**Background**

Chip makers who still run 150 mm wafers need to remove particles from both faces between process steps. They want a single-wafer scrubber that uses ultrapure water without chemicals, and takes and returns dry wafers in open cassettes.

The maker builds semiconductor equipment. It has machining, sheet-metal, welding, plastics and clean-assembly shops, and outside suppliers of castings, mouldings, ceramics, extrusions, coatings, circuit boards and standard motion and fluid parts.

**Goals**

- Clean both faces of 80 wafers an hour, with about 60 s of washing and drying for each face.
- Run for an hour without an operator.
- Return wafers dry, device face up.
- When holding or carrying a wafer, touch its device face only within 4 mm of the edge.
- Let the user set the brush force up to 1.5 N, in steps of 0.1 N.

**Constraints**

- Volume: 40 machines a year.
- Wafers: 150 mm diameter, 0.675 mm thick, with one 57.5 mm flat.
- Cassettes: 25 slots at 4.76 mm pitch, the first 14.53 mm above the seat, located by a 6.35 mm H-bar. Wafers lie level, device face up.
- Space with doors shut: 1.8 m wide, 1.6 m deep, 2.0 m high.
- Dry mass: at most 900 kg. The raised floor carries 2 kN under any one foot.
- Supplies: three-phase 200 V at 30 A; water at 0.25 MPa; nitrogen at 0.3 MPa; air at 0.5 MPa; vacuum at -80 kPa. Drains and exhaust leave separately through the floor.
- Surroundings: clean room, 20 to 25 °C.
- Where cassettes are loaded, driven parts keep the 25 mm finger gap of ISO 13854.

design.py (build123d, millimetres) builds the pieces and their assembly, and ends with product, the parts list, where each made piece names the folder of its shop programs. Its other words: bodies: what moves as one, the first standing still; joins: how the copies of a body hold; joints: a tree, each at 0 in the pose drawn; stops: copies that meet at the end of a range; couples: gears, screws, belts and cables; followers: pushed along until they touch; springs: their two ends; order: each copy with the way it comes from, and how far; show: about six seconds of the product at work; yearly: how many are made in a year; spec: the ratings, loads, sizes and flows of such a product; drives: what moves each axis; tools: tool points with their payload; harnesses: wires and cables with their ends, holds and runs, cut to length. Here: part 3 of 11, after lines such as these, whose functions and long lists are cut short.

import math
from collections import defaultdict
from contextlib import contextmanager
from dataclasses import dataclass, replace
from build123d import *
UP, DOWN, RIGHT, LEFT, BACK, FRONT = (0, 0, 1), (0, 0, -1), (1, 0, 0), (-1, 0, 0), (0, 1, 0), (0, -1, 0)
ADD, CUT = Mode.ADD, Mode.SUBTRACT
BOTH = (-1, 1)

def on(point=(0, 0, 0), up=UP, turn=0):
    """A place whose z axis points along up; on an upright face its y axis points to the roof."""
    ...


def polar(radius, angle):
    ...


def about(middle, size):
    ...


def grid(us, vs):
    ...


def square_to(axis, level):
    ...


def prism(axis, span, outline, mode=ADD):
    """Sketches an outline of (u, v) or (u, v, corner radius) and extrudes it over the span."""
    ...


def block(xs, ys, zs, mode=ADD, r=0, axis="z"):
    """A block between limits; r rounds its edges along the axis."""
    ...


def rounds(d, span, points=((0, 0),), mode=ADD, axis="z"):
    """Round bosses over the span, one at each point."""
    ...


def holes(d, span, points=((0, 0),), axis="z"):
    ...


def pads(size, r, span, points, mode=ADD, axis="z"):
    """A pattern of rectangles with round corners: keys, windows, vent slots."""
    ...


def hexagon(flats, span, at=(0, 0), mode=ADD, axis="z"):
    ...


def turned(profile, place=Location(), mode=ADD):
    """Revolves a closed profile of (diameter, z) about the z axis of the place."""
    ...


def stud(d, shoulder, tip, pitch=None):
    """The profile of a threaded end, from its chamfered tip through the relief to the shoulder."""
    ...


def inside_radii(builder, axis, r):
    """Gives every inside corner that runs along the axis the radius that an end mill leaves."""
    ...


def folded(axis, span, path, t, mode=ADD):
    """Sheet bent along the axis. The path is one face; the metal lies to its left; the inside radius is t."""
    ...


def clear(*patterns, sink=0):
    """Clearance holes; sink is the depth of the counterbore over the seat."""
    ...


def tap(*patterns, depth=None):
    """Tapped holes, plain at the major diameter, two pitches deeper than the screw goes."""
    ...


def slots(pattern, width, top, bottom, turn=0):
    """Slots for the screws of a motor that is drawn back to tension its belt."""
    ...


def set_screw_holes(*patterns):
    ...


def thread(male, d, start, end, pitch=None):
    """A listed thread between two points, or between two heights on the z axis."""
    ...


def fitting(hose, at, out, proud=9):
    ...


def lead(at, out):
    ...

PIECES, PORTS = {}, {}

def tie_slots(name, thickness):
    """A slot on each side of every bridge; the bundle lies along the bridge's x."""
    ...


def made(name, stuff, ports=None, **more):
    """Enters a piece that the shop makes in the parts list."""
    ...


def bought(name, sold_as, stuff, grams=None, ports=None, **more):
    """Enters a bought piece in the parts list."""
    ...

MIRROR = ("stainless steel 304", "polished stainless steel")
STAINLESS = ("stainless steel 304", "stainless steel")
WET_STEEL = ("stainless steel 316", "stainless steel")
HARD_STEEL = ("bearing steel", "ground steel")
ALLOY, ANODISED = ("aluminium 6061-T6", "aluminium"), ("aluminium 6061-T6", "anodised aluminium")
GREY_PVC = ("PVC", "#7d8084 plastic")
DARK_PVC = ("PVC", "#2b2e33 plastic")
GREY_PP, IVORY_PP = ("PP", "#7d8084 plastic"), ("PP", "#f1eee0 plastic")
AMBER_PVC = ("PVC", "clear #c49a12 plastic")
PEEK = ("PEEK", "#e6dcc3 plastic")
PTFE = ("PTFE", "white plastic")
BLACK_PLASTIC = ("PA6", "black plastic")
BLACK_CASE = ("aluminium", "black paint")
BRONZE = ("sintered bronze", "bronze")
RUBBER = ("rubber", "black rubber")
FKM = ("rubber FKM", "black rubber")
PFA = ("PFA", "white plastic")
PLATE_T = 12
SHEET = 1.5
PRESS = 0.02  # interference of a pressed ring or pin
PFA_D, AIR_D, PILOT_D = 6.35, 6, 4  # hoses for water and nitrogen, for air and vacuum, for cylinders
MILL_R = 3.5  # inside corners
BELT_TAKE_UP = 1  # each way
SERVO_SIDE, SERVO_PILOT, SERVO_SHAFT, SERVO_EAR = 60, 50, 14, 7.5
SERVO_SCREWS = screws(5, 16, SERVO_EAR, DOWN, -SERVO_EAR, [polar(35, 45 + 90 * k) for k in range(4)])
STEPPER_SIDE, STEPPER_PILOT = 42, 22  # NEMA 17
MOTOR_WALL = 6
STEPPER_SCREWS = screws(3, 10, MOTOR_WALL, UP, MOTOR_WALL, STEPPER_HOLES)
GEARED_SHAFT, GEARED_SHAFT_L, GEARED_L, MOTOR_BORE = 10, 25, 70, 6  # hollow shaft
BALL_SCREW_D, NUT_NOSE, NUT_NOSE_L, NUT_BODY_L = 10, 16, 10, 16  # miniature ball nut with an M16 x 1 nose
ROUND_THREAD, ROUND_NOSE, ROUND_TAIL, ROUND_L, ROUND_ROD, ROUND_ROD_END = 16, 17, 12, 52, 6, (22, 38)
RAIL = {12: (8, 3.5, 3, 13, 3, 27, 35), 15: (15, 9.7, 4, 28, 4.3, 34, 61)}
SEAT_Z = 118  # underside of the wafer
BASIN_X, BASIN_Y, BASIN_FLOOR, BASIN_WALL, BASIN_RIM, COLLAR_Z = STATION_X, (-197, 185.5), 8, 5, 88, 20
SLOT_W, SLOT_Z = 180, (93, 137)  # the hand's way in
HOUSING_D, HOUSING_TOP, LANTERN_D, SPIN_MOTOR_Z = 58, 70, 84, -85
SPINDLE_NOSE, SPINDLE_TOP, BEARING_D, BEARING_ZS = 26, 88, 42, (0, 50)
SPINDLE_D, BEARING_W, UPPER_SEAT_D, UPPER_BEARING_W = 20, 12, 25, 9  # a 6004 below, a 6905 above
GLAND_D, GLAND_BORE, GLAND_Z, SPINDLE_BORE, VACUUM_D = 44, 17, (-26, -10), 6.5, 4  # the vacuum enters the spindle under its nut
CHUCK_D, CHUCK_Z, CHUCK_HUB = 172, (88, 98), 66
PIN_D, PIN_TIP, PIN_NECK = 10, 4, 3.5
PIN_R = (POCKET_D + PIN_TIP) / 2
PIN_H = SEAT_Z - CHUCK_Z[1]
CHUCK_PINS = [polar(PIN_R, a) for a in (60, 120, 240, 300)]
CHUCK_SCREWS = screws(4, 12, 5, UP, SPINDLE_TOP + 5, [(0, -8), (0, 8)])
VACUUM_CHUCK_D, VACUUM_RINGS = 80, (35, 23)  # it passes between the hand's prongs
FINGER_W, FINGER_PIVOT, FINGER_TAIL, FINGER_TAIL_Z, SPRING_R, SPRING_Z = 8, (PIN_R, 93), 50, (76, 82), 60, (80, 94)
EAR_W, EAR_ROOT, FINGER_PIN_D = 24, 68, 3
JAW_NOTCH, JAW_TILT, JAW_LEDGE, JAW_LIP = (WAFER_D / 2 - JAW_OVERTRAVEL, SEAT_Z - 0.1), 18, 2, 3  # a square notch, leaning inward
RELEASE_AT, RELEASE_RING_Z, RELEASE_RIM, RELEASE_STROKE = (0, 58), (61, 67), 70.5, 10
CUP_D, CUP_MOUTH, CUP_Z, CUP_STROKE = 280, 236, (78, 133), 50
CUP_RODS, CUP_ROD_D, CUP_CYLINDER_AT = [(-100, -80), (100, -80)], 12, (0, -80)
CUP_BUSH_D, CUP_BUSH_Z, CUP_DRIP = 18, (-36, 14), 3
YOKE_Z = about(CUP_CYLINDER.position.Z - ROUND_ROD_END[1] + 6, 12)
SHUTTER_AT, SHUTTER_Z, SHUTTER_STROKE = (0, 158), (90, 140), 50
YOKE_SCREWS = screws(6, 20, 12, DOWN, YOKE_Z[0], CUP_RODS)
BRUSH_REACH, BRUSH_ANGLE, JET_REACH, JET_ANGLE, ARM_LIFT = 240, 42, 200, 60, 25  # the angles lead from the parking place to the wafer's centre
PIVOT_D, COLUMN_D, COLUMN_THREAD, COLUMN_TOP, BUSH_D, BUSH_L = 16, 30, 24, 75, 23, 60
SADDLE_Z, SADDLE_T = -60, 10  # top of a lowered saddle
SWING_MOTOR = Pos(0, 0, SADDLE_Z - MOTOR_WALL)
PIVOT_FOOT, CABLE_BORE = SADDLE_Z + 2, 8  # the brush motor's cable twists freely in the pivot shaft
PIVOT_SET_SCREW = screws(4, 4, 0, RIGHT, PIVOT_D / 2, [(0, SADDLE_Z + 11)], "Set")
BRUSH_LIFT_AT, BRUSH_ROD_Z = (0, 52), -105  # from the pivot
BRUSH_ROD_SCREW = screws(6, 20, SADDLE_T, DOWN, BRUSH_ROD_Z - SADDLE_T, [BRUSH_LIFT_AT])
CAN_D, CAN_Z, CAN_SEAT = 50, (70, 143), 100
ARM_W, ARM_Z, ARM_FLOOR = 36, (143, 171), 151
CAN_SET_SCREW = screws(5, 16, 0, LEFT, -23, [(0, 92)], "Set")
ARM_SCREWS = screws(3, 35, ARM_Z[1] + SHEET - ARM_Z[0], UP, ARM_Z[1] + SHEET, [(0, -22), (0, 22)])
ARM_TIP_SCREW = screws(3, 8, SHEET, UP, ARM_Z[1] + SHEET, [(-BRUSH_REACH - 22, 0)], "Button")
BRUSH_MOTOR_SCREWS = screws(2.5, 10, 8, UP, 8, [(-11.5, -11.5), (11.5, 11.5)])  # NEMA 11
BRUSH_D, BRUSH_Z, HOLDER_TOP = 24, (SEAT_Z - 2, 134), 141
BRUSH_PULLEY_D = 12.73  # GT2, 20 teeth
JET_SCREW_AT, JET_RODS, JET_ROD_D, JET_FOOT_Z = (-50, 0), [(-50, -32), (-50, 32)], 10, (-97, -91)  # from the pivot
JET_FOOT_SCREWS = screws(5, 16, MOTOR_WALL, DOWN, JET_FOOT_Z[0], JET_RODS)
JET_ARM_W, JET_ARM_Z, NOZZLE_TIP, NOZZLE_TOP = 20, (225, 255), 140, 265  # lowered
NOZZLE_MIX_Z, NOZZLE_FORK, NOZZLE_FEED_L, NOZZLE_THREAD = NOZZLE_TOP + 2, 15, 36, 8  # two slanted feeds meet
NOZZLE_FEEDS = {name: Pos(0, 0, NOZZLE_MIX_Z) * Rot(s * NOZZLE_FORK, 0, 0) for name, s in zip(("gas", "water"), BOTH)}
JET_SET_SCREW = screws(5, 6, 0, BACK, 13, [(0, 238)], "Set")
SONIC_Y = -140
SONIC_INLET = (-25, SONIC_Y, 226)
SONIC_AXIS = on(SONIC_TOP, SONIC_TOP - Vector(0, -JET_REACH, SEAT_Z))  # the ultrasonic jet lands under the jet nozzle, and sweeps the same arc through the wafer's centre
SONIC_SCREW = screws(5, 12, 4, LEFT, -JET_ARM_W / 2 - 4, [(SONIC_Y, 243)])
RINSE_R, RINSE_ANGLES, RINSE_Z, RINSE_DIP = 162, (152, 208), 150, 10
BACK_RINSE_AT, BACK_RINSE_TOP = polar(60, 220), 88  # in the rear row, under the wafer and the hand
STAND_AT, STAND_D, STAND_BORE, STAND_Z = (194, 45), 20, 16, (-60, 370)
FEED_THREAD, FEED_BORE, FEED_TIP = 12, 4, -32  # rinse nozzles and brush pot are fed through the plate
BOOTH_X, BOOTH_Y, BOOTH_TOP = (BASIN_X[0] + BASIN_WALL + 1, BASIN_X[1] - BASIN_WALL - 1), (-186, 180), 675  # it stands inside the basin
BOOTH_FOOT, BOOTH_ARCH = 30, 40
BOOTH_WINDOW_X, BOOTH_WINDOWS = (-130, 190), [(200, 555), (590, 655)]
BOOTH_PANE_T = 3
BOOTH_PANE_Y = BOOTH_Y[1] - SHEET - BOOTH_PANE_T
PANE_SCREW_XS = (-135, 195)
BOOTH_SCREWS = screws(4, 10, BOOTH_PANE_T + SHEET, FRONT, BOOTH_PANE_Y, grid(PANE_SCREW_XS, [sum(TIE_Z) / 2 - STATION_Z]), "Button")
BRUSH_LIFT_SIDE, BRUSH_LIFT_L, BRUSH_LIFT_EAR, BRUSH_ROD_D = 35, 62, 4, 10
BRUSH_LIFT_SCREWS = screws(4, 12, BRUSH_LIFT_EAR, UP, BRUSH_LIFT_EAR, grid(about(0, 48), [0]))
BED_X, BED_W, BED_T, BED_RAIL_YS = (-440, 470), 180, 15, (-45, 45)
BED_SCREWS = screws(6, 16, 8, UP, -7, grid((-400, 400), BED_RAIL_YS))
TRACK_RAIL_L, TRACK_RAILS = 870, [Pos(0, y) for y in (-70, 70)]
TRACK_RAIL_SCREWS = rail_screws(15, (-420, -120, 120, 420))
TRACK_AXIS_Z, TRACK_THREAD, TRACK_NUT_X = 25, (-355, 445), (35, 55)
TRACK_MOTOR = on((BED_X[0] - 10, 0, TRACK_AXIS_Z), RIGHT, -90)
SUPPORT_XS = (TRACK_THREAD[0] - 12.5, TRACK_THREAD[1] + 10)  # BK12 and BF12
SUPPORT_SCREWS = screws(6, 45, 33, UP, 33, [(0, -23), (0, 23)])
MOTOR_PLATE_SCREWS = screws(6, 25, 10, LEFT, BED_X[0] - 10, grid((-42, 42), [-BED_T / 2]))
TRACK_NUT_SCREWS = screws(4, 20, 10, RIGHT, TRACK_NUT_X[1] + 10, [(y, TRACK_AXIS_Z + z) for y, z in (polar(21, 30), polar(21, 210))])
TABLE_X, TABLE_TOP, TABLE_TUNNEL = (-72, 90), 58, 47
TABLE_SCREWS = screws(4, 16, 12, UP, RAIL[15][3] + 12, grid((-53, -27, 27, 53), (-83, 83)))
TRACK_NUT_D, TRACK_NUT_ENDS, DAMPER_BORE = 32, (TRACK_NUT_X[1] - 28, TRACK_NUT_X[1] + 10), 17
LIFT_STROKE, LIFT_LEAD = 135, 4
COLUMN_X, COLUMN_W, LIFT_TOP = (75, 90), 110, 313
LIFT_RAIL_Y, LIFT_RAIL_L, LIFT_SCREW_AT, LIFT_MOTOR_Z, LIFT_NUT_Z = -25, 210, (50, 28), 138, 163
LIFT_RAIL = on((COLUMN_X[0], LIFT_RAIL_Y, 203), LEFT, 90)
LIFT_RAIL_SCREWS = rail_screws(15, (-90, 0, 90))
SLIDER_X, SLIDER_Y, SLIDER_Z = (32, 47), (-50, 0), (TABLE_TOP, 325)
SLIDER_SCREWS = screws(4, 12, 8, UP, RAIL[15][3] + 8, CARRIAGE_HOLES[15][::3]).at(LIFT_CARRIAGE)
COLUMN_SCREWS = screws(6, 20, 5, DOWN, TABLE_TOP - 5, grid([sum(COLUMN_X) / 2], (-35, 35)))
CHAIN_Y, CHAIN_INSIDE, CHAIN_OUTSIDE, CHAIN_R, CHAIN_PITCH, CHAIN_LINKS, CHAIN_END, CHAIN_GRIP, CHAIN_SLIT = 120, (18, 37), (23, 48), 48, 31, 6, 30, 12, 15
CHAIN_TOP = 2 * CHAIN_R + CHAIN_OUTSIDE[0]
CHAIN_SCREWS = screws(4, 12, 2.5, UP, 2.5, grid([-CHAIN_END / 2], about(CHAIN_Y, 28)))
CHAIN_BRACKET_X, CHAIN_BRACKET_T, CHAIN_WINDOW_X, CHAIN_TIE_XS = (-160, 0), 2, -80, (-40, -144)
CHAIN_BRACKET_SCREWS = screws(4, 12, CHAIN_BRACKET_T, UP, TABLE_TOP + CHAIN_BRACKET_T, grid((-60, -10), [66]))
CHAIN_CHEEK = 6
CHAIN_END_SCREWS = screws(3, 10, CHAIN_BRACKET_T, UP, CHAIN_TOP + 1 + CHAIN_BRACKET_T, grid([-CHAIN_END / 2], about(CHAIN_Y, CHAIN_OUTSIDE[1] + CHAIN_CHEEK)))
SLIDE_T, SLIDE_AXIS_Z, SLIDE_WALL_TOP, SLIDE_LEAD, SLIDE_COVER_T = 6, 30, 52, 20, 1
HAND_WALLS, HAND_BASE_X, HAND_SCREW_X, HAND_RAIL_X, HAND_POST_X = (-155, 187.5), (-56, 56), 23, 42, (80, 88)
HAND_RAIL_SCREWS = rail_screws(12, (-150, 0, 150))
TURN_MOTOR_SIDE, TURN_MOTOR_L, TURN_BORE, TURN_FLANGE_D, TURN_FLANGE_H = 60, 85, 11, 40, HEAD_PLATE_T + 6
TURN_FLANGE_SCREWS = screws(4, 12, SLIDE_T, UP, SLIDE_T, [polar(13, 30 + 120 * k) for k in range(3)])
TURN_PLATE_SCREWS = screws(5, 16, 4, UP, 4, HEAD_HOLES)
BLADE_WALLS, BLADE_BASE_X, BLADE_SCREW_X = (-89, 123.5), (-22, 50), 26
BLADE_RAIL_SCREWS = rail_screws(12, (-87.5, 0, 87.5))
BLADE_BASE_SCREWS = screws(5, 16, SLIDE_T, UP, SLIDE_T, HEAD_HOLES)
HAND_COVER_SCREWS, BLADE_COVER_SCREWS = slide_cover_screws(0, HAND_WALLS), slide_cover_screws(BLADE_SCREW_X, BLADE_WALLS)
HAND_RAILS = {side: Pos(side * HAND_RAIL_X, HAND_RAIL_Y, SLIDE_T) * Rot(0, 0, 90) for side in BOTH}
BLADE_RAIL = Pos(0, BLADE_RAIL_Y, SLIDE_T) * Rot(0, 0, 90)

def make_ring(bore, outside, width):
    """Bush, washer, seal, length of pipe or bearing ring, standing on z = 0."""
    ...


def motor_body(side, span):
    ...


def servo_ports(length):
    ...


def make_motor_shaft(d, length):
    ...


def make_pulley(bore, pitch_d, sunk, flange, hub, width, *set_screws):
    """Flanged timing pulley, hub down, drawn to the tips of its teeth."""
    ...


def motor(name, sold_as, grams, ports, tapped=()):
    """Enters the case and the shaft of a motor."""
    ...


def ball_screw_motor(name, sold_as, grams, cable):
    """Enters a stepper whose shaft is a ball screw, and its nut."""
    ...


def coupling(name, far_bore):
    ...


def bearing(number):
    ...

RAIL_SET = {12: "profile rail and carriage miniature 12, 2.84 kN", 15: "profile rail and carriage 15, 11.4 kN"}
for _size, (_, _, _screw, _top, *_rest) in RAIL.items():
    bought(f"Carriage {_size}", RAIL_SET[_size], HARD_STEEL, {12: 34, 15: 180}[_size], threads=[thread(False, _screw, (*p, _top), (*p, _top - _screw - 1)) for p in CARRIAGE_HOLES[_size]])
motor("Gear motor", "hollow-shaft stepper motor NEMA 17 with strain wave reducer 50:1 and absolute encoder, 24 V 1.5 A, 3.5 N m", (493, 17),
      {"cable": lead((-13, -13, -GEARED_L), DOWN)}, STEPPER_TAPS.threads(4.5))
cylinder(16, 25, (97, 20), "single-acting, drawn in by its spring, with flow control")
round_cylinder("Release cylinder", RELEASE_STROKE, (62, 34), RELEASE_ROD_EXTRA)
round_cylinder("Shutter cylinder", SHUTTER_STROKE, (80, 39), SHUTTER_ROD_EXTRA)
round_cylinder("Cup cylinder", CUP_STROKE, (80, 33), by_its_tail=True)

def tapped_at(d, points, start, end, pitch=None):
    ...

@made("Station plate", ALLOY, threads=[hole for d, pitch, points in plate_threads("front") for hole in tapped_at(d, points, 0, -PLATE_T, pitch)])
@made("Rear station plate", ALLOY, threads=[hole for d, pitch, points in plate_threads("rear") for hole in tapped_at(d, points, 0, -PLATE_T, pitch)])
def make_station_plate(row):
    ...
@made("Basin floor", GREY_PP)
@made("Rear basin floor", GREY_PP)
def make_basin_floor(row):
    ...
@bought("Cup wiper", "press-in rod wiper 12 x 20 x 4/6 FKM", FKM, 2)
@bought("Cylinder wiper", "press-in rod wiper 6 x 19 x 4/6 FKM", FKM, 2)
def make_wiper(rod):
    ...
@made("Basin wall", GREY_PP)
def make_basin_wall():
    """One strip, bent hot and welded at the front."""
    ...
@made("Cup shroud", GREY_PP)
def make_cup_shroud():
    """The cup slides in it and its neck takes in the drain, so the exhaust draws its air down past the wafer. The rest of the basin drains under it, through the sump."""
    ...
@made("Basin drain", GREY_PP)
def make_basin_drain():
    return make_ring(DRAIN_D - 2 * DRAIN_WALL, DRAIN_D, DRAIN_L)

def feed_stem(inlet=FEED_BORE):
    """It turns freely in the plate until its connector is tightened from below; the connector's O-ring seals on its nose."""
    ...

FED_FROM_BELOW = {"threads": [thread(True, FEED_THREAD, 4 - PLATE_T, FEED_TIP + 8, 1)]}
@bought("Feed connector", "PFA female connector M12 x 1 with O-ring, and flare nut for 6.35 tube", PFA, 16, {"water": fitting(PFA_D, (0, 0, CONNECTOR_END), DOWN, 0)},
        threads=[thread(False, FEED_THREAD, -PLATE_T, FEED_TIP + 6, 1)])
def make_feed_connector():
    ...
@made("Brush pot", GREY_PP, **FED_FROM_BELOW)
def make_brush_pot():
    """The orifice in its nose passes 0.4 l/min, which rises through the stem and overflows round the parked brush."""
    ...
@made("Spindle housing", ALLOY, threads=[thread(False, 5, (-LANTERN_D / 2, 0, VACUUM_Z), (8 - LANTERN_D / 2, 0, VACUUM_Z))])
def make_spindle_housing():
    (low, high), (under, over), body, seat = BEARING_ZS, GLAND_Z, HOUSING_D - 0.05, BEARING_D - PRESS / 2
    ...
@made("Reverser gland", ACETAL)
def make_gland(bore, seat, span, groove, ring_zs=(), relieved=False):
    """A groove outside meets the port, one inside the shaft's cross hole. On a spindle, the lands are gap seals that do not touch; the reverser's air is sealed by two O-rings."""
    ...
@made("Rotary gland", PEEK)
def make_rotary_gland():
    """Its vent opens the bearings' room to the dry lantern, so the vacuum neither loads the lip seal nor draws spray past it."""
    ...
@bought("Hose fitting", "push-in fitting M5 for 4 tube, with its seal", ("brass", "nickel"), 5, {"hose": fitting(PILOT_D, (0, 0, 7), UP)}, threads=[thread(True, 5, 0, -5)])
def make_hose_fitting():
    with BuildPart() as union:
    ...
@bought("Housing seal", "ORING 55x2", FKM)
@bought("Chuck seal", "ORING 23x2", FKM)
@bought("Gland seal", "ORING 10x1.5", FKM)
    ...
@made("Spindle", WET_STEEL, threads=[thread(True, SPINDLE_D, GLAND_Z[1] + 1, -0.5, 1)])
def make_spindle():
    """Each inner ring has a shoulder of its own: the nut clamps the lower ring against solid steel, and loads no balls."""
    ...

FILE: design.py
def chuck_hub():
    """The lower profile of both chucks: a seat on the spindle's nose, and a skirt over the housing."""
    return [(SPINDLE_NOSE, SPINDLE_TOP), (SPINDLE_NOSE, HOUSING_TOP + 4), (SPINDLE_NOSE + 1.6, HOUSING_TOP + 2), (HOUSING_D + 2, HOUSING_TOP + 2), (HOUSING_D + 2, HOUSING_TOP - 6), (CHUCK_HUB, HOUSING_TOP - 6)]


@made("Edge chuck", PEEK, threads=tapped_at(5, CHUCK_PINS, CHUCK_Z[1], CHUCK_Z[0]))
def make_edge_chuck():
    low, top = CHUCK_Z
    with BuildPart() as chuck:
        turned([(0, SPINDLE_TOP), *chuck_hub(), (CHUCK_HUB, low), (CHUCK_D, low), (CHUCK_D, top), (0, top)])
        holes(5, CHUCK_Z, CHUCK_PINS)
        pads((28, FINGER_W + 0.2), MILL_R, CHUCK_Z, [(s * (PIN_R + 4), 0) for s in BOTH], CUT)
        pads((40, 60), 6, CHUCK_Z, grid(about(0, 2 * EAR_ROOT + 40), about(0, EAR_W + 60)), CUT)  # these leave two ears for each finger
        holes(FINGER_PIN_D - 0.05, about(0, EAR_W), [(s * FINGER_PIVOT[0], FINGER_PIVOT[1]) for s in BOTH], "y")
        holes(5.5, (low, SPRING_Z[1]), [(s * SPRING_R, 0) for s in BOTH])
        clear(CHUCK_SCREWS, sink=5)
    return chuck.part


@made("Vacuum chuck", PEEK)
def make_vacuum_chuck():
    """Wafer chuck 150: a cross groove leads the vacuum to two rings."""
    grooves = [p for b, a in (about(2 * r, 4) for r in VACUUM_RINGS) for p in ((a, SEAT_Z), (a, SEAT_Z - 0.5), (b, SEAT_Z - 0.5), (b, SEAT_Z))]
    with BuildPart() as chuck:
        turned([(VACUUM_D, SPINDLE_TOP), *chuck_hub(), (CHUCK_HUB, 78), (36, 92), (36, 106), (VACUUM_CHUCK_D, 113), (VACUUM_CHUCK_D, SEAT_Z), *grooves, (VACUUM_D, SEAT_Z)])
        block((-35, 35), (-1, 1), (SEAT_Z - 0.5, SEAT_Z), CUT)
        clear(CHUCK_SCREWS, sink=25)
    return chuck.part


@made("Chuck pin", PEEK, threads=[thread(True, 5, 0, -6)])
def make_chuck_pin():
    """The cone leads the wafer down to the ledge; the undercut keeps it there when a finger pushes it against the pin."""
    with BuildPart() as pin:
        turned([(0, -6), *stud(5, 0, -6), (PIN_D, 0), (PIN_D, PIN_H), (PIN_NECK, PIN_H), (PIN_TIP, PIN_H + 2), (2, PIN_H + 4), (0, PIN_H + 4)])
    return pin.part


@made("Chuck finger", PEEK)
def make_chuck_finger():
    """The wafer's rim stops it 3.6 degrees before its heel does, so the spring on its tail grips with 3 N; spinning shuts it harder.

    The notch's ledge slides in under the rim and its lip holds the rim down. With the pins that makes six seats, 60 degrees apart:
    wherever the flat lies, five carry the wafer. If it faces one finger, the other clamps the wafer against two pins.
    """
    (low, high), inner, outer, (jaw, seat) = FINGER_TAIL_Z, PIN_R - 5, PIN_R + 5, JAW_NOTCH
    lip, ledge = ((jaw + x, seat + z) for x, z in (polar(JAW_LIP, 90 + JAW_TILT), polar(JAW_LEDGE, 180 + JAW_TILT)))
    with BuildPart() as finger:
        prism("y", about(0, FINGER_W), [(FINGER_TAIL, low), (outer + 3, low), (outer + 3, CHUCK_Z[0]), (outer, CHUCK_Z[0], 2.2), (outer, CHUCK_Z[1]), (outer - 2, SEAT_Z + 4), (jaw + 0.5, SEAT_Z + 4),
                                        lip, JAW_NOTCH, ledge, (inner, CHUCK_Z[1] + 4), (inner, high, 2.2), (FINGER_TAIL, high)])
        block((PIN_R + 3, outer + 3), about(0, FINGER_W + 8), (low, CHUCK_Z[0]))  # heel: without a wafer it stops under the chuck's rim
        holes(3.1, about(0, FINGER_W), [FINGER_PIVOT], "y")
        holes(5.5, (SPRING_Z[0], high), [(SPRING_R, 0)])
    return finger.part


FINGER_SPRING = {"wire": 0.5, "outer": 5, "active_coils": 9, "free_length": 19.5, "fitted_length": SPRING_Z[1] - SPRING_Z[0], "ends": "closed"}


@made("Finger spring", STAINLESS)
def make_finger_spring():
    return make_ring(FINGER_SPRING["outer"] - 2 * FINGER_SPRING["wire"], FINGER_SPRING["outer"], FINGER_SPRING["fitted_length"])


@made("Release ring", GREY_PVC, threads=tapped_at(ROUND_ROD, [RELEASE_AT], *RELEASE_RING_Z))
def make_release_ring():
    """Its sleeve slides on the spindle's housing; its rim lifts the fingers' tails."""
    (low, top), guide, room = RELEASE_RING_Z, HOUSING_D + 0.2, CHUCK_HUB + 6
    with BuildPart() as ring:
        turned([(guide, 28), (80, 28), (80, low), (130, low), (130, top), (104, top), (104, RELEASE_RIM), (room, RELEASE_RIM), (room, 52), (guide, 52)])
        holes(ROUND_ROD, RELEASE_RING_Z, [RELEASE_AT])
    return ring.part


@made("Shutter", GREY_PVC, threads=tapped_at(6, [SHUTTER_AT], SHUTTER_Z[0], SHUTTER_Z[0] + 15))
def make_shutter():
    back, boss = BOOTH_Y[1] - SHEET - 0.5, (SHUTTER_Z[0], SHUTTER_Z[0] + 15)
    with BuildPart() as shutter:
        block(about(0, SLOT_W + 20), (back - 5, back), SHUTTER_Z, r=5, axis="y")
        block((-10, 10), (SHUTTER_AT[1] - 7, back), boss)
        holes(6, boss, [SHUTTER_AT])
    return shutter.part


@made("Splash cup", DARK_PVC, threads=tapped_at(6, CUP_RODS, CUP_Z[0], CUP_Z[0] + 11))
def make_splash_cup():
    """The upper cone turns the spray down; the lower one leads it to a drip edge, which keeps it from the rods."""
    low, rim = CUP_Z
    with BuildPart() as cup:
        turned([(CUP_MOUTH - 6, low - CUP_DRIP), (CUP_MOUTH - 2, low - CUP_DRIP), (CUP_MOUTH, low), (CUP_D, low), (CUP_D, rim - 18), (CUP_MOUTH + 8, rim), (CUP_MOUTH, rim),
                (CUP_MOUTH, rim - 3), (CUP_D - 10, rim - 20), (CUP_D - 10, low + 21), (CUP_MOUTH - 6, low + 6)])
        holes(6, (low, low + 11), CUP_RODS)
    return cup.part


def make_guide_rod(d, span, length, hole, stop=None):
    """A rod with an M6 stud on top, a tapped hole below, and a shoulder up to the stop."""
    (low, high), d = span, d - 0.04
    foot = [(d, stop), (d + 4, stop), (d + 4, low + 0.5), (d + 3, low)] if stop else [(d, low + 1), (d - 1, low)]
    with BuildPart() as rod:
        turned([(0, high + length), *stud(6, high, high + length), (d, high), *foot, (0, low)])
        holes(hole, (low, low + 13))
    return rod.part


@made("Cup rod", WET_STEEL, threads=[thread(True, 6, CUP_Z[0], CUP_Z[0] + 9)])
def make_cup_rod():
    return make_guide_rod(CUP_ROD_D, (YOKE_Z[1], CUP_Z[0]), 9, 6)


@made("Jet guide rod", WET_STEEL, threads=[thread(True, 6, -PLATE_T, -2)])
def make_jet_guide_rod():
    return make_guide_rod(JET_ROD_D, (JET_FOOT_Z[1], -PLATE_T), 10, 5, SADDLE_Z - SADDLE_T)


@made("Cup yoke", ALLOY, threads=tapped_at(ROUND_ROD, [CUP_CYLINDER_AT], *YOKE_Z))
def make_cup_yoke():
    with BuildPart() as yoke:
        block((CUP_RODS[0][0] - 12, CUP_RODS[1][0] + 12), about(CUP_CYLINDER_AT[1], 25), YOKE_Z)
        holes(ROUND_ROD, YOKE_Z, [CUP_CYLINDER_AT])
        clear(YOKE_SCREWS)
    return yoke.part


@made("Pivot column", WET_STEEL, threads=[thread(True, COLUMN_THREAD, 0, -PLATE_T, 1.5)])
def make_pivot_column():
    """Its flange holds the basin down, and takes a hook spanner."""
    flange = COLUMN_D + 10
    with BuildPart() as column:
        turned([(PIVOT_D + 1, -PLATE_T), *stud(COLUMN_THREAD, 0, -PLATE_T, 1.5), (COLUMN_D, 0), (COLUMN_D, COLLAR_Z), (flange, COLLAR_Z), (flange, COLLAR_Z + 8), (COLUMN_D, COLLAR_Z + 11),
                (COLUMN_D, COLUMN_TOP - 2), (COLUMN_D - 4, COLUMN_TOP), (BUSH_D + 1, COLUMN_TOP), (BUSH_D, COLUMN_TOP - 1), (BUSH_D, COLUMN_TOP - BUSH_L), (PIVOT_D + 1, COLUMN_TOP - BUSH_L)])
        turned([(0, -5.2), (4, -4), (4, 0), (0, 0)], on((flange / 2, 0, COLLAR_Z + 4), RIGHT), CUT)
    return column.part


def make_pivot_shaft(top, set_screw, bore=0):
    """It sits on the gear motor's shaft, and has a flat for the set screw of what it carries."""
    d = PIVOT_D - 0.04
    with BuildPart() as shaft:
        turned([(bore, PIVOT_FOOT), (d - 1, PIVOT_FOOT), (d, PIVOT_FOOT + 0.5), (d, top - 1), (d - 1, top), (bore, top)])
        holes(GEARED_SHAFT, (PIVOT_FOOT, SADDLE_Z - MOTOR_WALL + GEARED_SHAFT_L))
        tap(PIVOT_SET_SCREW, depth=5)
        with Locations(set_screw.seats[0] * Pos(0, 0, 2 - set_screw.length)):
            Box(PIVOT_D, 10, 4, mode=CUT)
    return shaft.part


@made("Brush pivot shaft", WET_STEEL)
def make_brush_pivot_shaft():
    """The brush motor's cable runs through it."""
    return make_pivot_shaft(CAN_SEAT, CAN_SET_SCREW, CABLE_BORE)


@made("Jet pivot shaft", WET_STEEL)
def make_jet_pivot_shaft():
    return make_pivot_shaft(JET_ARM_Z[1] - 5, JET_SET_SCREW)


ELECTRIC_CYLINDER = "electric cylinder, stroke 25, 115 N: stepper motor frame 35 with absolute encoder, 24 V 1.2 A, 0.14 N m, self-locking lead screw 8 x 2, guided rod"


@bought("Brush lift case", ELECTRIC_CYLINDER, BLACK_CASE, 230, {"cable": lead((-BRUSH_LIFT_SIDE / 2, 0, 16), LEFT)})
def make_brush_lift_case():
    """Its rear flange lies on z = 0. A full step is 0.01 mm."""
    with BuildPart() as case:
        block(about(0, 58), about(0, BRUSH_LIFT_SIDE), (0, BRUSH_LIFT_EAR), r=4)
        motor_body(BRUSH_LIFT_SIDE, (BRUSH_LIFT_EAR, 42))
        rounds(STEPPER_PILOT, (42, BRUSH_LIFT_L))
        holes(BRUSH_ROD_D + 0.1, (8, BRUSH_LIFT_L))
        clear(BRUSH_LIFT_SCREWS)
    return case.part


@bought("Brush lift rod", ELECTRIC_CYLINDER, STAINLESS, 30, threads=[thread(False, BRUSH_ROD_SCREW.d, 0, 14)])
def make_brush_lift_rod():
    """Its end lies on z = 0."""
    with BuildPart() as rod:
        rounds(BRUSH_ROD_D, (0, 2 * ARM_LIFT + 6))
        holes(BRUSH_ROD_SCREW.d, (0, 14))
    return rod.part


def swing_motor_seat():
    holes(STEPPER_PILOT + 0.1, (SADDLE_Z - SADDLE_T, SADDLE_Z))
    clear(STEPPER_SCREWS.at(SWING_MOTOR))


@made("Brush saddle", ALLOY)
def make_brush_saddle():
    end, low, under = BRUSH_LIFT_AT[1] + 10, BRUSH_ROD_Z - SADDLE_T, SADDLE_Z - MOTOR_WALL
    with BuildPart() as saddle:
        prism("x", about(0, STEPPER_SIDE), [(-21, under), (26.5, under, 5.5), (26.5, low), (end, low), (end, BRUSH_ROD_Z), (33.5, BRUSH_ROD_Z, 5.5), (33.5, SADDLE_Z), (-21, SADDLE_Z)])
        swing_motor_seat()
        clear(BRUSH_ROD_SCREW)
    return saddle.part

@made("Jet saddle", ALLOY, threads=tapped_at(NUT_NOSE, [JET_SCREW_AT], SADDLE_Z - SADDLE_T, SADDLE_Z, 1))
def make_jet_saddle():
    through, (left, right) = (SADDLE_Z - SADDLE_T, SADDLE_Z), about(JET_SCREW_AT[0], 26)
    with BuildPart() as saddle:
        prism("z", through, [(21, -21), (21, 21), (right, 21, 6), (right, 44, 6), (left, 44, 6), (left, -21, 6)])
        block((-22, 22), (-22, 22), (through[0], SADDLE_Z - MOTOR_WALL), CUT)
        swing_motor_seat()
        holes(NUT_NOSE, through, [JET_SCREW_AT])
        holes(14, through, JET_RODS[1:])
    return saddle.part


@made("Jet foot plate", ALLOY)
def make_jet_foot_plate():
    with BuildPart() as plate:
        block(about(JET_SCREW_AT[0], STEPPER_SIDE), (-40, 40), JET_FOOT_Z, r=4)
        holes(STEPPER_PILOT + 0.1, JET_FOOT_Z, [JET_SCREW_AT])
        clear(JET_FOOT_SCREWS, STEPPER_SCREWS.at(Pos(*JET_SCREW_AT, JET_FOOT_Z[0])))
    return plate.part


@made("Brush motor can", ANODISED)
def make_brush_motor_can():
    """It houses the brush motor, and its skirt covers the column."""
    low, top = CAN_Z
    with BuildPart() as can:
        turned([(CABLE_BORE, CAN_SEAT), (PIVOT_D, CAN_SEAT), (PIVOT_D, low + 10), (COLUMN_D + 6, low + 10), (COLUMN_D + 6, low), (CAN_D, low), (CAN_D, top), (38, top), (38, CAN_SEAT + 6), (CABLE_BORE, CAN_SEAT + 6)])
        set_screw_holes(CAN_SET_SCREW)
        tap(ARM_SCREWS)
    return can.part


def brush_arm_outline(builder, span):
    block((-BRUSH_REACH - 30, 0), about(0, ARM_W), span, r=6)
    rounds(CAN_D, span)
    inside_radii(builder, "z", 7)


@made("Brush arm", ANODISED)
def make_brush_arm():
    tip = [(-BRUSH_REACH, 0)]
    with BuildPart() as arm:
        brush_arm_outline(arm, ARM_Z)
        block((-BRUSH_REACH - 14, 18), about(0, ARM_W - 6), (ARM_FLOOR, ARM_Z[1]), CUT, r=5.5)
        holes(STEPPER_PILOT + 2 * BELT_TAKE_UP, (ARM_Z[0], ARM_FLOOR))
        holes(14 - PRESS / 2, (ARM_Z[0] + 1, ARM_FLOOR), tip)
        holes(8.5, ARM_Z, tip)  # gap seal round the spindle's collar; the holder under it flings the spray off
        clear(ARM_SCREWS)
        slots(BRUSH_MOTOR_SCREWS.at(Pos(0, 0, ARM_Z[0])), 3, 0, -BRUSH_MOTOR_SCREWS.grip)
        tap(ARM_TIP_SCREW)
    return arm.part


@made("Brush arm cover", STAINLESS)
def make_brush_arm_cover():
    with BuildPart() as cover:
        brush_arm_outline(cover, (ARM_Z[1], ARM_Z[1] + SHEET))
        clear(ARM_SCREWS, ARM_TIP_SCREW)
    return cover.part


@made("Brush spindle", WET_STEEL, threads=[thread(True, 5, HOLDER_TOP, BRUSH_Z[1] + 0.5)])
def make_brush_spindle():
    tip, collar, top, seat = BRUSH_Z[1] + 0.5, ARM_Z[0] + 1, ARM_FLOOR + 16, 5 + PRESS / 4
    with BuildPart() as spindle:
        turned([(0, tip), *stud(5, HOLDER_TOP, tip), (8, HOLDER_TOP), (8, collar), (seat, collar), (seat, top - 1), (seat - 0.6, top), (0, top)])
    return spindle.part


@bought("Sponge brush", "PVA sponge brush 24 x 18, moulded on its screw-on holder M5", ("foam", "white plastic"), 9, threads=[thread(False, 5, HOLDER_TOP, BRUSH_Z[1])])
def make_sponge_brush():
    low, top = BRUSH_Z
    with BuildPart() as brush:
        turned([(0, low), (BRUSH_D - 2, low), (BRUSH_D, low + 1), (BRUSH_D, top - 6), (BRUSH_D + 4, top - 6), (BRUSH_D + 4, HOLDER_TOP - 3), (BRUSH_D - 4, HOLDER_TOP), (5, HOLDER_TOP), (5, top), (0, top)])
    return brush.part


@made("Jet arm", WET_STEEL, threads=tapped_at(14, [(0, -JET_REACH)], JET_ARM_Z[1], JET_ARM_Z[0], 1.5))
def make_jet_arm():
    low, top = JET_ARM_Z
    with BuildPart() as arm:
        block(about(0, JET_ARM_W), (-JET_REACH - 12, 14), JET_ARM_Z, r=4)
        block((-7, 7), (SONIC_Y + 12, -16), (low, top - 6), CUT, r=6)  # lightening pocket
        holes(PIVOT_D, (low, top - 5))
        holes(14, JET_ARM_Z, [(0, -JET_REACH)])
        set_screw_holes(JET_SET_SCREW)
        tap(SONIC_SCREW)
    return arm.part


@made("Jet nozzle", PTFE, threads=[thread(True, 14, JET_ARM_Z[1], JET_ARM_Z[0], 1.5), thread(False, NOZZLE_THREAD, NOZZLE_TOP, NOZZLE_TOP - 7, 1)])
def make_jet_nozzle():
    """In its bore the nitrogen speeds the water up to a fast spray."""
    low, seat = JET_ARM_Z
    with BuildPart() as nozzle:
        turned([(0, NOZZLE_TIP), (9, NOZZLE_TIP), (11.9, NOZZLE_TIP + 10), *stud(14, seat, low, 1.5), (28, seat), (28, NOZZLE_TOP - 2), (24, NOZZLE_TOP), (0, NOZZLE_TOP)])
        holes(NOZZLE_THREAD, (NOZZLE_TOP - 8.5, NOZZLE_TOP))
        holes(FEED_BORE, (NOZZLE_TIP, NOZZLE_TOP))
    return nozzle.part


@bought("Jet connector", "PFA male Y connector M8 x 1 with face seal, and two flare nuts for 6.35 tube", PFA, 20,
        {name: fitting(PFA_D, tuple((feed * Pos(0, 0, NOZZLE_FEED_L)).position), tuple(feed.z_axis.direction), 0) for name, feed in NOZZLE_FEEDS.items()},
        threads=[thread(True, NOZZLE_THREAD, NOZZLE_TOP, NOZZLE_TOP - 6, 1)])
def make_jet_connector():
    nut, end = NOZZLE_FEED_L - 10, NOZZLE_FEED_L
    with BuildPart() as connector:
        rounds(NOZZLE_THREAD, (NOZZLE_TOP - 6, NOZZLE_TOP))
        hexagon(14, (NOZZLE_TOP, NOZZLE_TOP + 7))
        for feed in NOZZLE_FEEDS.values():
            turned([(0, 1), (9, 1), (9, nut), (12, nut), (12, end - 1), (10, end), (0, end)], feed)
        for feed in NOZZLE_FEEDS.values():
            turned([(0, 0), (3, 0), (3, nut), (PFA_D, nut + 1), (PFA_D, end), (0, end)], feed, CUT)
        holes(FEED_BORE, (NOZZLE_TOP - 6, NOZZLE_MIX_Z + 2))
    return connector.part


@bought("Ultrasonic nozzle", "ultrasonic spot nozzle 1.5 MHz 30 W with mounting tab", PTFE, 110,
        {"water": fitting(PFA_D, SONIC_INLET, UP, 0), "cable": lead((SONIC_INLET[0] - 9, *SONIC_INLET[1:]), UP)})
def make_ultrasonic_nozzle():
    inlet, top = SONIC_INLET[:2], SONIC_INLET[2]
    with BuildPart() as nozzle:
        turned([(0, -58), (7, -58), (12, -42), (26, -34), (26, -2), (22, 0), (0, 0)], SONIC_AXIS)
        block((-JET_ARM_W / 2 - 4, -JET_ARM_W / 2), about(SONIC_Y, 16), (198, 253))
        rounds(12, (top - 22, top), [inlet])
        rounds(7, (top - 26, top), [PORTS["Ultrasonic nozzle"]["cable"].at[:2]])
        holes(PFA_D, (top - 26, top), [inlet])
        turned([(0, -58), (4, -58), (4, -4), (0, -4)], SONIC_AXIS, CUT)
        clear(SONIC_SCREW)
    return nozzle.part


RINSE_JET = Pos(0, 0, RINSE_Z) * Rot(0, -90 - RINSE_DIP, 0)


@made("Rinse nozzle", PTFE, **FED_FROM_BELOW)
def make_rinse_nozzle():
    """A bored post; it is turned until its jet aims over the cup at the wafer's centre, and locked by its connector."""
    with BuildPart() as nozzle:
        turned([*feed_stem(), (20, COLLAR_Z), (20, RINSE_Z + 6), (14, RINSE_Z + 9), (0, RINSE_Z + 9), (0, RINSE_Z + 3), (FEED_BORE, RINSE_Z + 3)])
        turned([(0, 0), (2, 0), (2, 12), (0, 12)], RINSE_JET, CUT)
    return nozzle.part


@made("Back rinse nozzle", PTFE, **FED_FROM_BELOW)
def make_back_rinse_nozzle():
    """Its jet rises against the wafer's underside, outside the vacuum chuck."""
    top = BACK_RINSE_TOP
    with BuildPart() as nozzle:
        turned([*feed_stem(), (20, COLLAR_Z), (20, top - 10), (8, top), (2, top), (2, top - 5), (FEED_BORE, top - 5.6)])
    return nozzle.part


@made("Tube stand", IVORY_PP)
def make_tube_stand():
    return make_ring(STAND_BORE, STAND_D, STAND_Z[1] - STAND_Z[0])


def booth_arches():
    """Between their feet the walls end above the basin's floor, so the gap behind them drains too."""
    (left, right), (front, back), zs = BOOTH_X, BOOTH_Y, (-BOOTH_ARCH, BOOTH_ARCH)
    block(BASIN_X, (front + BOOTH_FOOT, back - BOOTH_FOOT), zs, CUT, r=8, axis="x")
    block((left + BOOTH_FOOT, right - BOOTH_FOOT), BASIN_Y, zs, CUT, r=8, axis="y")


@made("Booth", MIRROR)
def make_booth():
    """What runs down its walls drips into the basin."""
    (left, right), (front, back) = BOOTH_X, BOOTH_Y
    with BuildPart() as booth:
        folded("z", (BASIN_FLOOR, BOOTH_TOP), [(right, front), (right, back), (left + 2 * SHEET, back)], SHEET)
        booth_arches()
        for xs, zs in [(about(0, SLOT_W), SLOT_Z), *[(BOOTH_WINDOW_X, zs) for zs in BOOTH_WINDOWS]]:
            block(xs, (back - SHEET, back), zs, CUT, r=8, axis="y")
        clear(BOOTH_SCREWS)
    return booth.part


@made("Booth side", MIRROR)
def make_booth_side():
    left, (front, back) = BOOTH_X[0], BOOTH_Y
    with BuildPart() as side:
        folded("z", (BASIN_FLOOR, BOOTH_TOP), [(left + 18, back - SHEET), (left, back - SHEET), (left, front)], SHEET)  # spot-welded flange
        booth_arches()
    return side.part


@made("Booth pane", AMBER_PVC)
def make_booth_pane():
    with BuildPart() as pane:
        block((PANE_SCREW_XS[0] - 8, PANE_SCREW_XS[1] + 8), (BOOTH_PANE_Y, BOOTH_PANE_Y + BOOTH_PANE_T), (180, BOOTH_TOP - 8), r=5, axis="y")
        clear(BOOTH_SCREWS)
    return pane.part


def make_dowel(d, length):
    with BuildPart() as dowel:
        turned([(0, 0), (0.8 * d, 0), (d, 0.1 * d), (d, length - 0.1 * d), (0.8 * d, length), (0, length)])
    return dowel.part


motor("Spin servo", "spin servo motor 200 V 400 W, flange 60, 1.27 N m, to 6000 rpm", (1246, 54), servo_ports(100))
motor("Brush motor", "brush stepper motor, frame 28, 24 V 0.7 A, 0.06 N m, with pulley GT2, 20 teeth", (107, 10), {"cable": lead((0, 0, -32), DOWN)}, BRUSH_MOTOR_SCREWS.threads(2.5))
bearing(6004)
for _ring, _share in (("inner", 1), ("outer", 2)):
    bought(f"Bearing 6905 {_ring}", "deep groove ball bearing 6905, 25 x 42 x 9, sealed", HARD_STEEL, 14 * _share)
    bought(f"Bearing 30-5 {_ring}", "stainless double-row ball bearing 30/5, 5 x 14 x 7, contact seals, PFPE grease", ("stainless steel 440C", "ground steel"), 2 * _share)
coupling("Spindle coupling", SERVO_SHAFT)
bought("Spindle nut", "precision lock nut M20 x 1", HARD_STEEL, 30, threads=[thread(False, SPINDLE_D, 0, 8, 1)])
bought("Spindle seal", "shaft seal 26 x 42 x 7 FKM", FKM, 9)
bought("Finger pin", "ISO2338 3x24", STAINLESS)
bought("Cup bush", "PTFE compound plain bush 12 x 18 x 50", PTFE)
bought("Jet bush", "sintered bush 10 x 14 x 10", BRONZE)
bought("Pivot bush", "PEEK-PTFE compound plain bush 16 x 23 x 60 with wiper lip, runs dry on soft stainless shafts, for turning and sliding", PEEK, 19)
bought("Brush pulley", "timing pulley GT2, 20 teeth, 6 mm belt, bore 5, clamp hub with its screw", ALLOY, 6)
bought("Brush belt", "timing belt GT2, 6 wide, 520 long", RUBBER, 4, flexible=True)
ball_screw_motor("Jet lift motor", "stepper motor NEMA 17 with absolute encoder and ball screw 10 x 2, 75 long, 24 V 1.3 A, 0.26 N m", (230, 55), lead((0, -STEPPER_SIDE / 2, -28), FRONT))


def make_brush_pulley():
    screw = (5, 3.5)
    with BuildPart() as pulley:
        add(make_pulley(5, BRUSH_PULLEY_D, 0.25, 16, 6, 6))
        block((-0.4, 0.4), (0, 8), (0, 6), CUT)
        rounds(2, (-1, 1), [screw], axis="x")
        holes(4, (-8, -3.5), [screw], "x")
        hexagon(1.5, (-3.5, -2.5), screw, CUT, "x")
    return pulley.part


def make_brush_motor_shaft():
    with BuildPart() as shaft:
        add(make_motor_shaft(5, 20))
        with Locations((0, 0, ARM_FLOOR - ARM_Z[0])):
            add(make_pulley(5, BRUSH_PULLEY_D, 0.25, 16, 6, 6))
    return shaft.part


def make_spindle_nut():
    with BuildPart() as nut:
        turned([(SPINDLE_D, 0), (32, 0), (32, 7), (26.5, 8), (SPINDLE_D, 8)])
        pads((4, 4), 0, (0, 8), [polar(16, 90 * k) for k in range(4)], CUT)
    return nut.part


# ---- Track and lift


@made("Track bed", ALLOY)
def make_track_bed():
    with BuildPart() as bed:
        block(BED_X, (-BED_W / 2, CHAIN_Y + CHAIN_OUTSIDE[1] / 2 + 5), (-BED_T, 0))
        clear(BED_SCREWS, sink=7)
        tap(TRACK_RAIL_SCREWS.at(*TRACK_RAILS), SUPPORT_SCREWS.at(*[Pos(x, 0) for x in SUPPORT_XS]), CHAIN_SCREWS, depth=BED_T)
        tap(MOTOR_PLATE_SCREWS)
    return bed.part


def chain_band(size, start, mode=ADD, outward=0):
    """A band along the middle line of the chain's loop, or so far outside it."""
    (high, wide), run, middle = size, CHAIN_LINKS * CHAIN_PITCH, CHAIN_TOP / 2
    with BuildSketch(square_to("y", CHAIN_Y)) as sketch:
        for radius, how in zip(about(CHAIN_R + outward, -high), (ADD, CUT)):
            with Locations((run, middle)):
                Circle(radius, mode=how)
                Rectangle(run - start, 2 * radius, align=(Align.MAX, Align.CENTER), mode=how)
    extrude(sketch.sketch, wide / 2, both=True, mode=mode)


CABLE_CHAIN = "drag chain 18 x 37 inside, split outer bars, R 48, travel 744, with both end brackets"


@bought("Chain end", CABLE_CHAIN, BLACK_PLASTIC, 12, threads=CHAIN_END_SCREWS.threads(10))
def make_chain_end():
    """The moving end bracket, screwed to the table's bracket; the chain's last link is pinned between its cheeks."""
    (high, wide), xs = CHAIN_OUTSIDE, (-CHAIN_END, 8)
    with BuildPart() as end:
        block(xs, about(CHAIN_Y, wide + 2 * CHAIN_CHEEK), (CHAIN_TOP - high, CHAIN_TOP + 1))
        block(xs, about(CHAIN_Y, wide + 0.6), (CHAIN_TOP - high, CHAIN_TOP + 0.3), CUT)
        tap(CHAIN_END_SCREWS, depth=10)
    return end.part


@bought("Cable chain", CABLE_CHAIN, ("pa6 glass filled", "black plastic"), 217)
def make_cable_chain():
    """As it lies at mid-travel; the fixed end clamps the cables."""
    (high, wide), run, middle, bend = CHAIN_OUTSIDE, CHAIN_LINKS * CHAIN_PITCH, CHAIN_TOP / 2, int(math.pi * CHAIN_R / CHAIN_PITCH)
    with BuildPart() as chain:
        chain_band(CHAIN_OUTSIDE, -CHAIN_END)
        chain_band(CHAIN_INSIDE, -CHAIN_END, CUT)
        chain_band((high, CHAIN_SLIT), -CHAIN_END, CUT, outward=high / 2)
        block((-CHAIN_END, 8 - CHAIN_END), about(CHAIN_Y, wide), (0, high))
        holes(CHAIN_GRIP, (-CHAIN_END, 0), [(CHAIN_Y, high / 2)], "x")
        pads((17, CHAIN_INSIDE[1]), 0, (0, CHAIN_TOP), [(CHAIN_PITCH * (k + 0.5), CHAIN_Y) for k in range(CHAIN_LINKS)], CUT)
        with Locations(*[Pos(run, CHAIN_Y, middle) * Rot(0, 180 * (k + 0.5) / bend - 90, 0) * Pos(CHAIN_R, 0) for k in range(bend)]):
            Box(1.5 * high, CHAIN_INSIDE[1], 14, mode=CUT)
        for y in about(CHAIN_Y, wide):  # the links' pins
            holes(10, about(y, 1.6), grid(range(0, run + 1, CHAIN_PITCH), about(middle, 2 * CHAIN_R)), "y")
        clear(CHAIN_SCREWS, sink=CHAIN_TOP)
    return chain.part


@made("Chain bracket", STAINLESS)
def make_chain_bracket():
    edge, arm = BED_W / 2 - 5, CHAIN_TOP + 1
    with BuildPart() as bracket:
        folded("x", CHAIN_BRACKET_X, [(edge - 29, TABLE_TOP), (edge, TABLE_TOP), (edge, arm), (CHAIN_Y + CHAIN_OUTSIDE[1] / 2 + CHAIN_CHEEK + 3, arm)], CHAIN_BRACKET_T)
        pads((56, 16), 4, (arm, arm + CHAIN_BRACKET_T), [(CHAIN_WINDOW_X, CHAIN_Y)], CUT)
        clear(CHAIN_BRACKET_SCREWS, CHAIN_END_SCREWS)
        tie_slots("Chain bracket", CHAIN_BRACKET_T)
    return bracket.part


@made("Track motor plate", ALLOY)
def make_track_motor_plate():
    xs = (BED_X[0] - 10, BED_X[0])
    with BuildPart() as plate:
        block(xs, (-52, 52), (-BED_T, TABLE_TOP))
        holes(SERVO_PILOT, xs, [(0, TRACK_AXIS_Z)], "x")
        clear(MOTOR_PLATE_SCREWS)
        tap(SERVO_SCREWS.at(TRACK_MOTOR), depth=10)
    return plate.part


def make_screw_support(length, bore, damper_face):
    """At the end of the travel the nut meets its urethane damper."""
    axis, damper = [(0, TRACK_AXIS_Z)], (math.copysign(length / 2, damper_face), damper_face)
    with BuildPart() as support:
        block(about(0, length), (-30, 30), (0, 33))
        block(about(0, length), (-17.5, 17.5), (33, 43))
        rounds(TRACK_NUT_D, damper, axis, axis="x")
        holes(DAMPER_BORE, damper, axis, "x")
        holes(bore + 0.05, about(0, length), axis, "x")
        clear(SUPPORT_SCREWS)
    return support.part


TRACK_SCREW_SET = "ball screw 16 x 16, thread 800 long, with nut and its BK12 and BF12 bearing supports, each with a urethane damper of 90 Shore A"
bought("Track fixed support", TRACK_SCREW_SET, ("bearing steel", "blackened steel"), 400)
bought("Track free support", TRACK_SCREW_SET, ("bearing steel", "blackened steel"), 280)


@bought("Track screw", TRACK_SCREW_SET, HARD_STEEL, 1290)
def make_track_screw():
    start, end = TRACK_THREAD
    with BuildPart() as screw:
        turned([(0, start - 51), (10, start - 51), (10, start - 36), (12, start - 36), (12, start), (16, start), (16, end), (10, end), (10, end + 11), (0, end + 11)], on((0, 0, TRACK_AXIS_Z), RIGHT))
    return screw.part


@bought("Track nut", TRACK_SCREW_SET, HARD_STEEL, 228)
def make_track_nut():
    face, axis = TRACK_NUT_X[1], [(0, TRACK_AXIS_Z)]
    with BuildPart() as nut:
        rounds(53, (face, TRACK_NUT_ENDS[1]), axis, axis="x")
        block((face, TRACK_NUT_ENDS[1]), (-30, 30), about(TRACK_AXIS_Z, 38), Mode.INTERSECT)
        rounds(TRACK_NUT_D, (TRACK_NUT_ENDS[0], face), axis, axis="x")
        holes(16.2, TRACK_NUT_ENDS, axis, "x")
        clear(TRACK_NUT_SCREWS)
    return nut.part


@made("Track table", ALLOY)
def make_track_table():
    under = RAIL[15][3]
    with BuildPart() as table:
        block(TABLE_X, about(0, BED_W), (under, TABLE_TOP))
        block(TABLE_X, (-45, 45), (under, TABLE_TUNNEL), CUT)
        block(TRACK_NUT_X, (-28, 28), (4, TABLE_TUNNEL))
        holes(32.1, TRACK_NUT_X, [(0, TRACK_AXIS_Z)], "x")
        clear(TABLE_SCREWS, sink=20)
        clear(COLUMN_SCREWS, sink=6)
        tap(TRACK_NUT_SCREWS, depth=20)
        tap(CHAIN_BRACKET_SCREWS)
    return table.part


@made("Lift column", ALLOY)
def make_lift_column():
    shelf = (LIFT_MOTOR_Z, LIFT_MOTOR_Z + MOTOR_WALL)
    with BuildPart() as column:
        block(COLUMN_X, about(0, COLUMN_W), (TABLE_TOP, LIFT_TOP))
        block((LIFT_SCREW_AT[0] - 22, COLUMN_X[0]), (4, COLUMN_W / 2), shelf)
        block((COLUMN_X[0] - 14, COLUMN_X[0]), (4, COLUMN_W / 2), (LIFT_NUT_Z + NUT_NOSE_L + LIFT_STROKE, LIFT_TOP))  # upper stop
        holes(STEPPER_PILOT + 0.1, shelf, [LIFT_SCREW_AT])
        clear(STEPPER_SCREWS.at(Pos(*LIFT_SCREW_AT, LIFT_MOTOR_Z)))
        tap(LIFT_RAIL_SCREWS.at(LIFT_RAIL), COLUMN_SCREWS)
    return column.part


@made("Lift slider", ALLOY, threads=tapped_at(NUT_NOSE, [LIFT_SCREW_AT], LIFT_NUT_Z, LIFT_NUT_Z + NUT_NOSE_L, 1))
def make_lift_slider():
    lug = (LIFT_NUT_Z, LIFT_NUT_Z + NUT_NOSE_L)
    with BuildPart() as slider:
        block(SLIDER_X, SLIDER_Y, SLIDER_Z)
        block((SLIDER_X[0], LIFT_SCREW_AT[0] + 16), (-5, LIFT_SCREW_AT[1] + 16), lug)
        inside_radii(slider, "x", 5.5)
        holes(NUT_NOSE, lug, [LIFT_SCREW_AT])
        clear(SLIDER_SCREWS, sink=7)
        tap(TURN_PLATE_SCREWS.at(Pos(0, 0, SLIDER_Z[1])))
    return slider.part


motor("Track servo", "travel servo motor 200 V 200 W with absolute encoder, flange 60, 0.64 N m, 3000 rpm", (846, 54), servo_ports(80))
coupling("Track coupling", 10)
ball_screw_motor("Lift motor", "stepper motor NEMA 17 with absolute encoder, spring brake and ball screw 10 x 4, 172 long, 24 V 2 A, 0.55 N m", (560, 115), lead((-STEPPER_SIDE / 2, 0, -55), LEFT))
for _name, _size, _grams in (("Track", 15, 1260), ("Lift", 15, 305), ("Hand", 12, 215), ("Blade", 12, 130), ("Reverser", 12, 42)):
    bought(f"{_name} rail", RAIL_SET[_size], HARD_STEEL, _grams)


# ---- Robot heads


def slide_motor_place(x, walls):
    return on((x, walls[0], SLIDE_AXIS_Z), BACK)


def slide_motor_screws(x):
    """The lower screw lies away from the rail."""
    return STEPPER_SCREWS.at(Rot(0, 0, 90 * (x == HAND_SCREW_X)))

def slide_base(xs, walls, screw_xs, cover_screws):
    """A floor with a motor wall at the back and a wall for the screws' tips at the front."""
    block(xs, (walls[0], walls[1] + MOTOR_WALL), (0, SLIDE_T))
    for y, d in zip(walls, (STEPPER_PILOT + 0.1, 14)):
        block(xs, (y, y + MOTOR_WALL), (0, SLIDE_WALL_TOP))
        holes(d, (y, y + MOTOR_WALL), grid(screw_xs, [SLIDE_AXIS_Z]), "y")
    clear(*[slide_motor_screws(x).at(slide_motor_place(x, walls)) for x in screw_xs])
    tap(cover_screws)


@made("Hand slide base", ALLOY)
def make_hand_slide_base():
    with BuildPart() as base:
        slide_base(HAND_BASE_X, HAND_WALLS, about(0, 2 * HAND_SCREW_X), HAND_COVER_SCREWS)
        holes(TURN_BORE + 6, (0, SLIDE_T))  # the motors' cables
        holes(7, (HAND_WALLS[0], HAND_WALLS[0] + MOTOR_WALL + 6), grid(about(0, 2 * HAND_SCREW_X), [SLIDE_T]), "y")
        pads((14, 44), 6.5, (2, SLIDE_T), grid(about(0, 2 * HAND_SCREW_X), [HAND_WALLS[0] + MOTOR_WALL + 23]), CUT)
        clear(TURN_FLANGE_SCREWS)
        tap(HAND_RAIL_SCREWS.at(*HAND_RAILS.values()), depth=SLIDE_T)
    return base.part


@made("Blade slide base", ALLOY)
def make_blade_slide_base():
    with BuildPart() as base:
        slide_base(BLADE_BASE_X, BLADE_WALLS, [BLADE_SCREW_X], BLADE_COVER_SCREWS)
        clear(BLADE_BASE_SCREWS)
        tap(BLADE_RAIL_SCREWS.at(BLADE_RAIL), depth=SLIDE_T)
    return base.part


def slide_cover(xs, walls, low, cover_screws):
    left, right = xs[0] - 1, xs[1] + 1
    folded("y", (walls[0], walls[1] + MOTOR_WALL), [(left, low), (left, SLIDE_WALL_TOP), (right, SLIDE_WALL_TOP), (right, low)], SLIDE_COVER_T)
    clear(cover_screws)
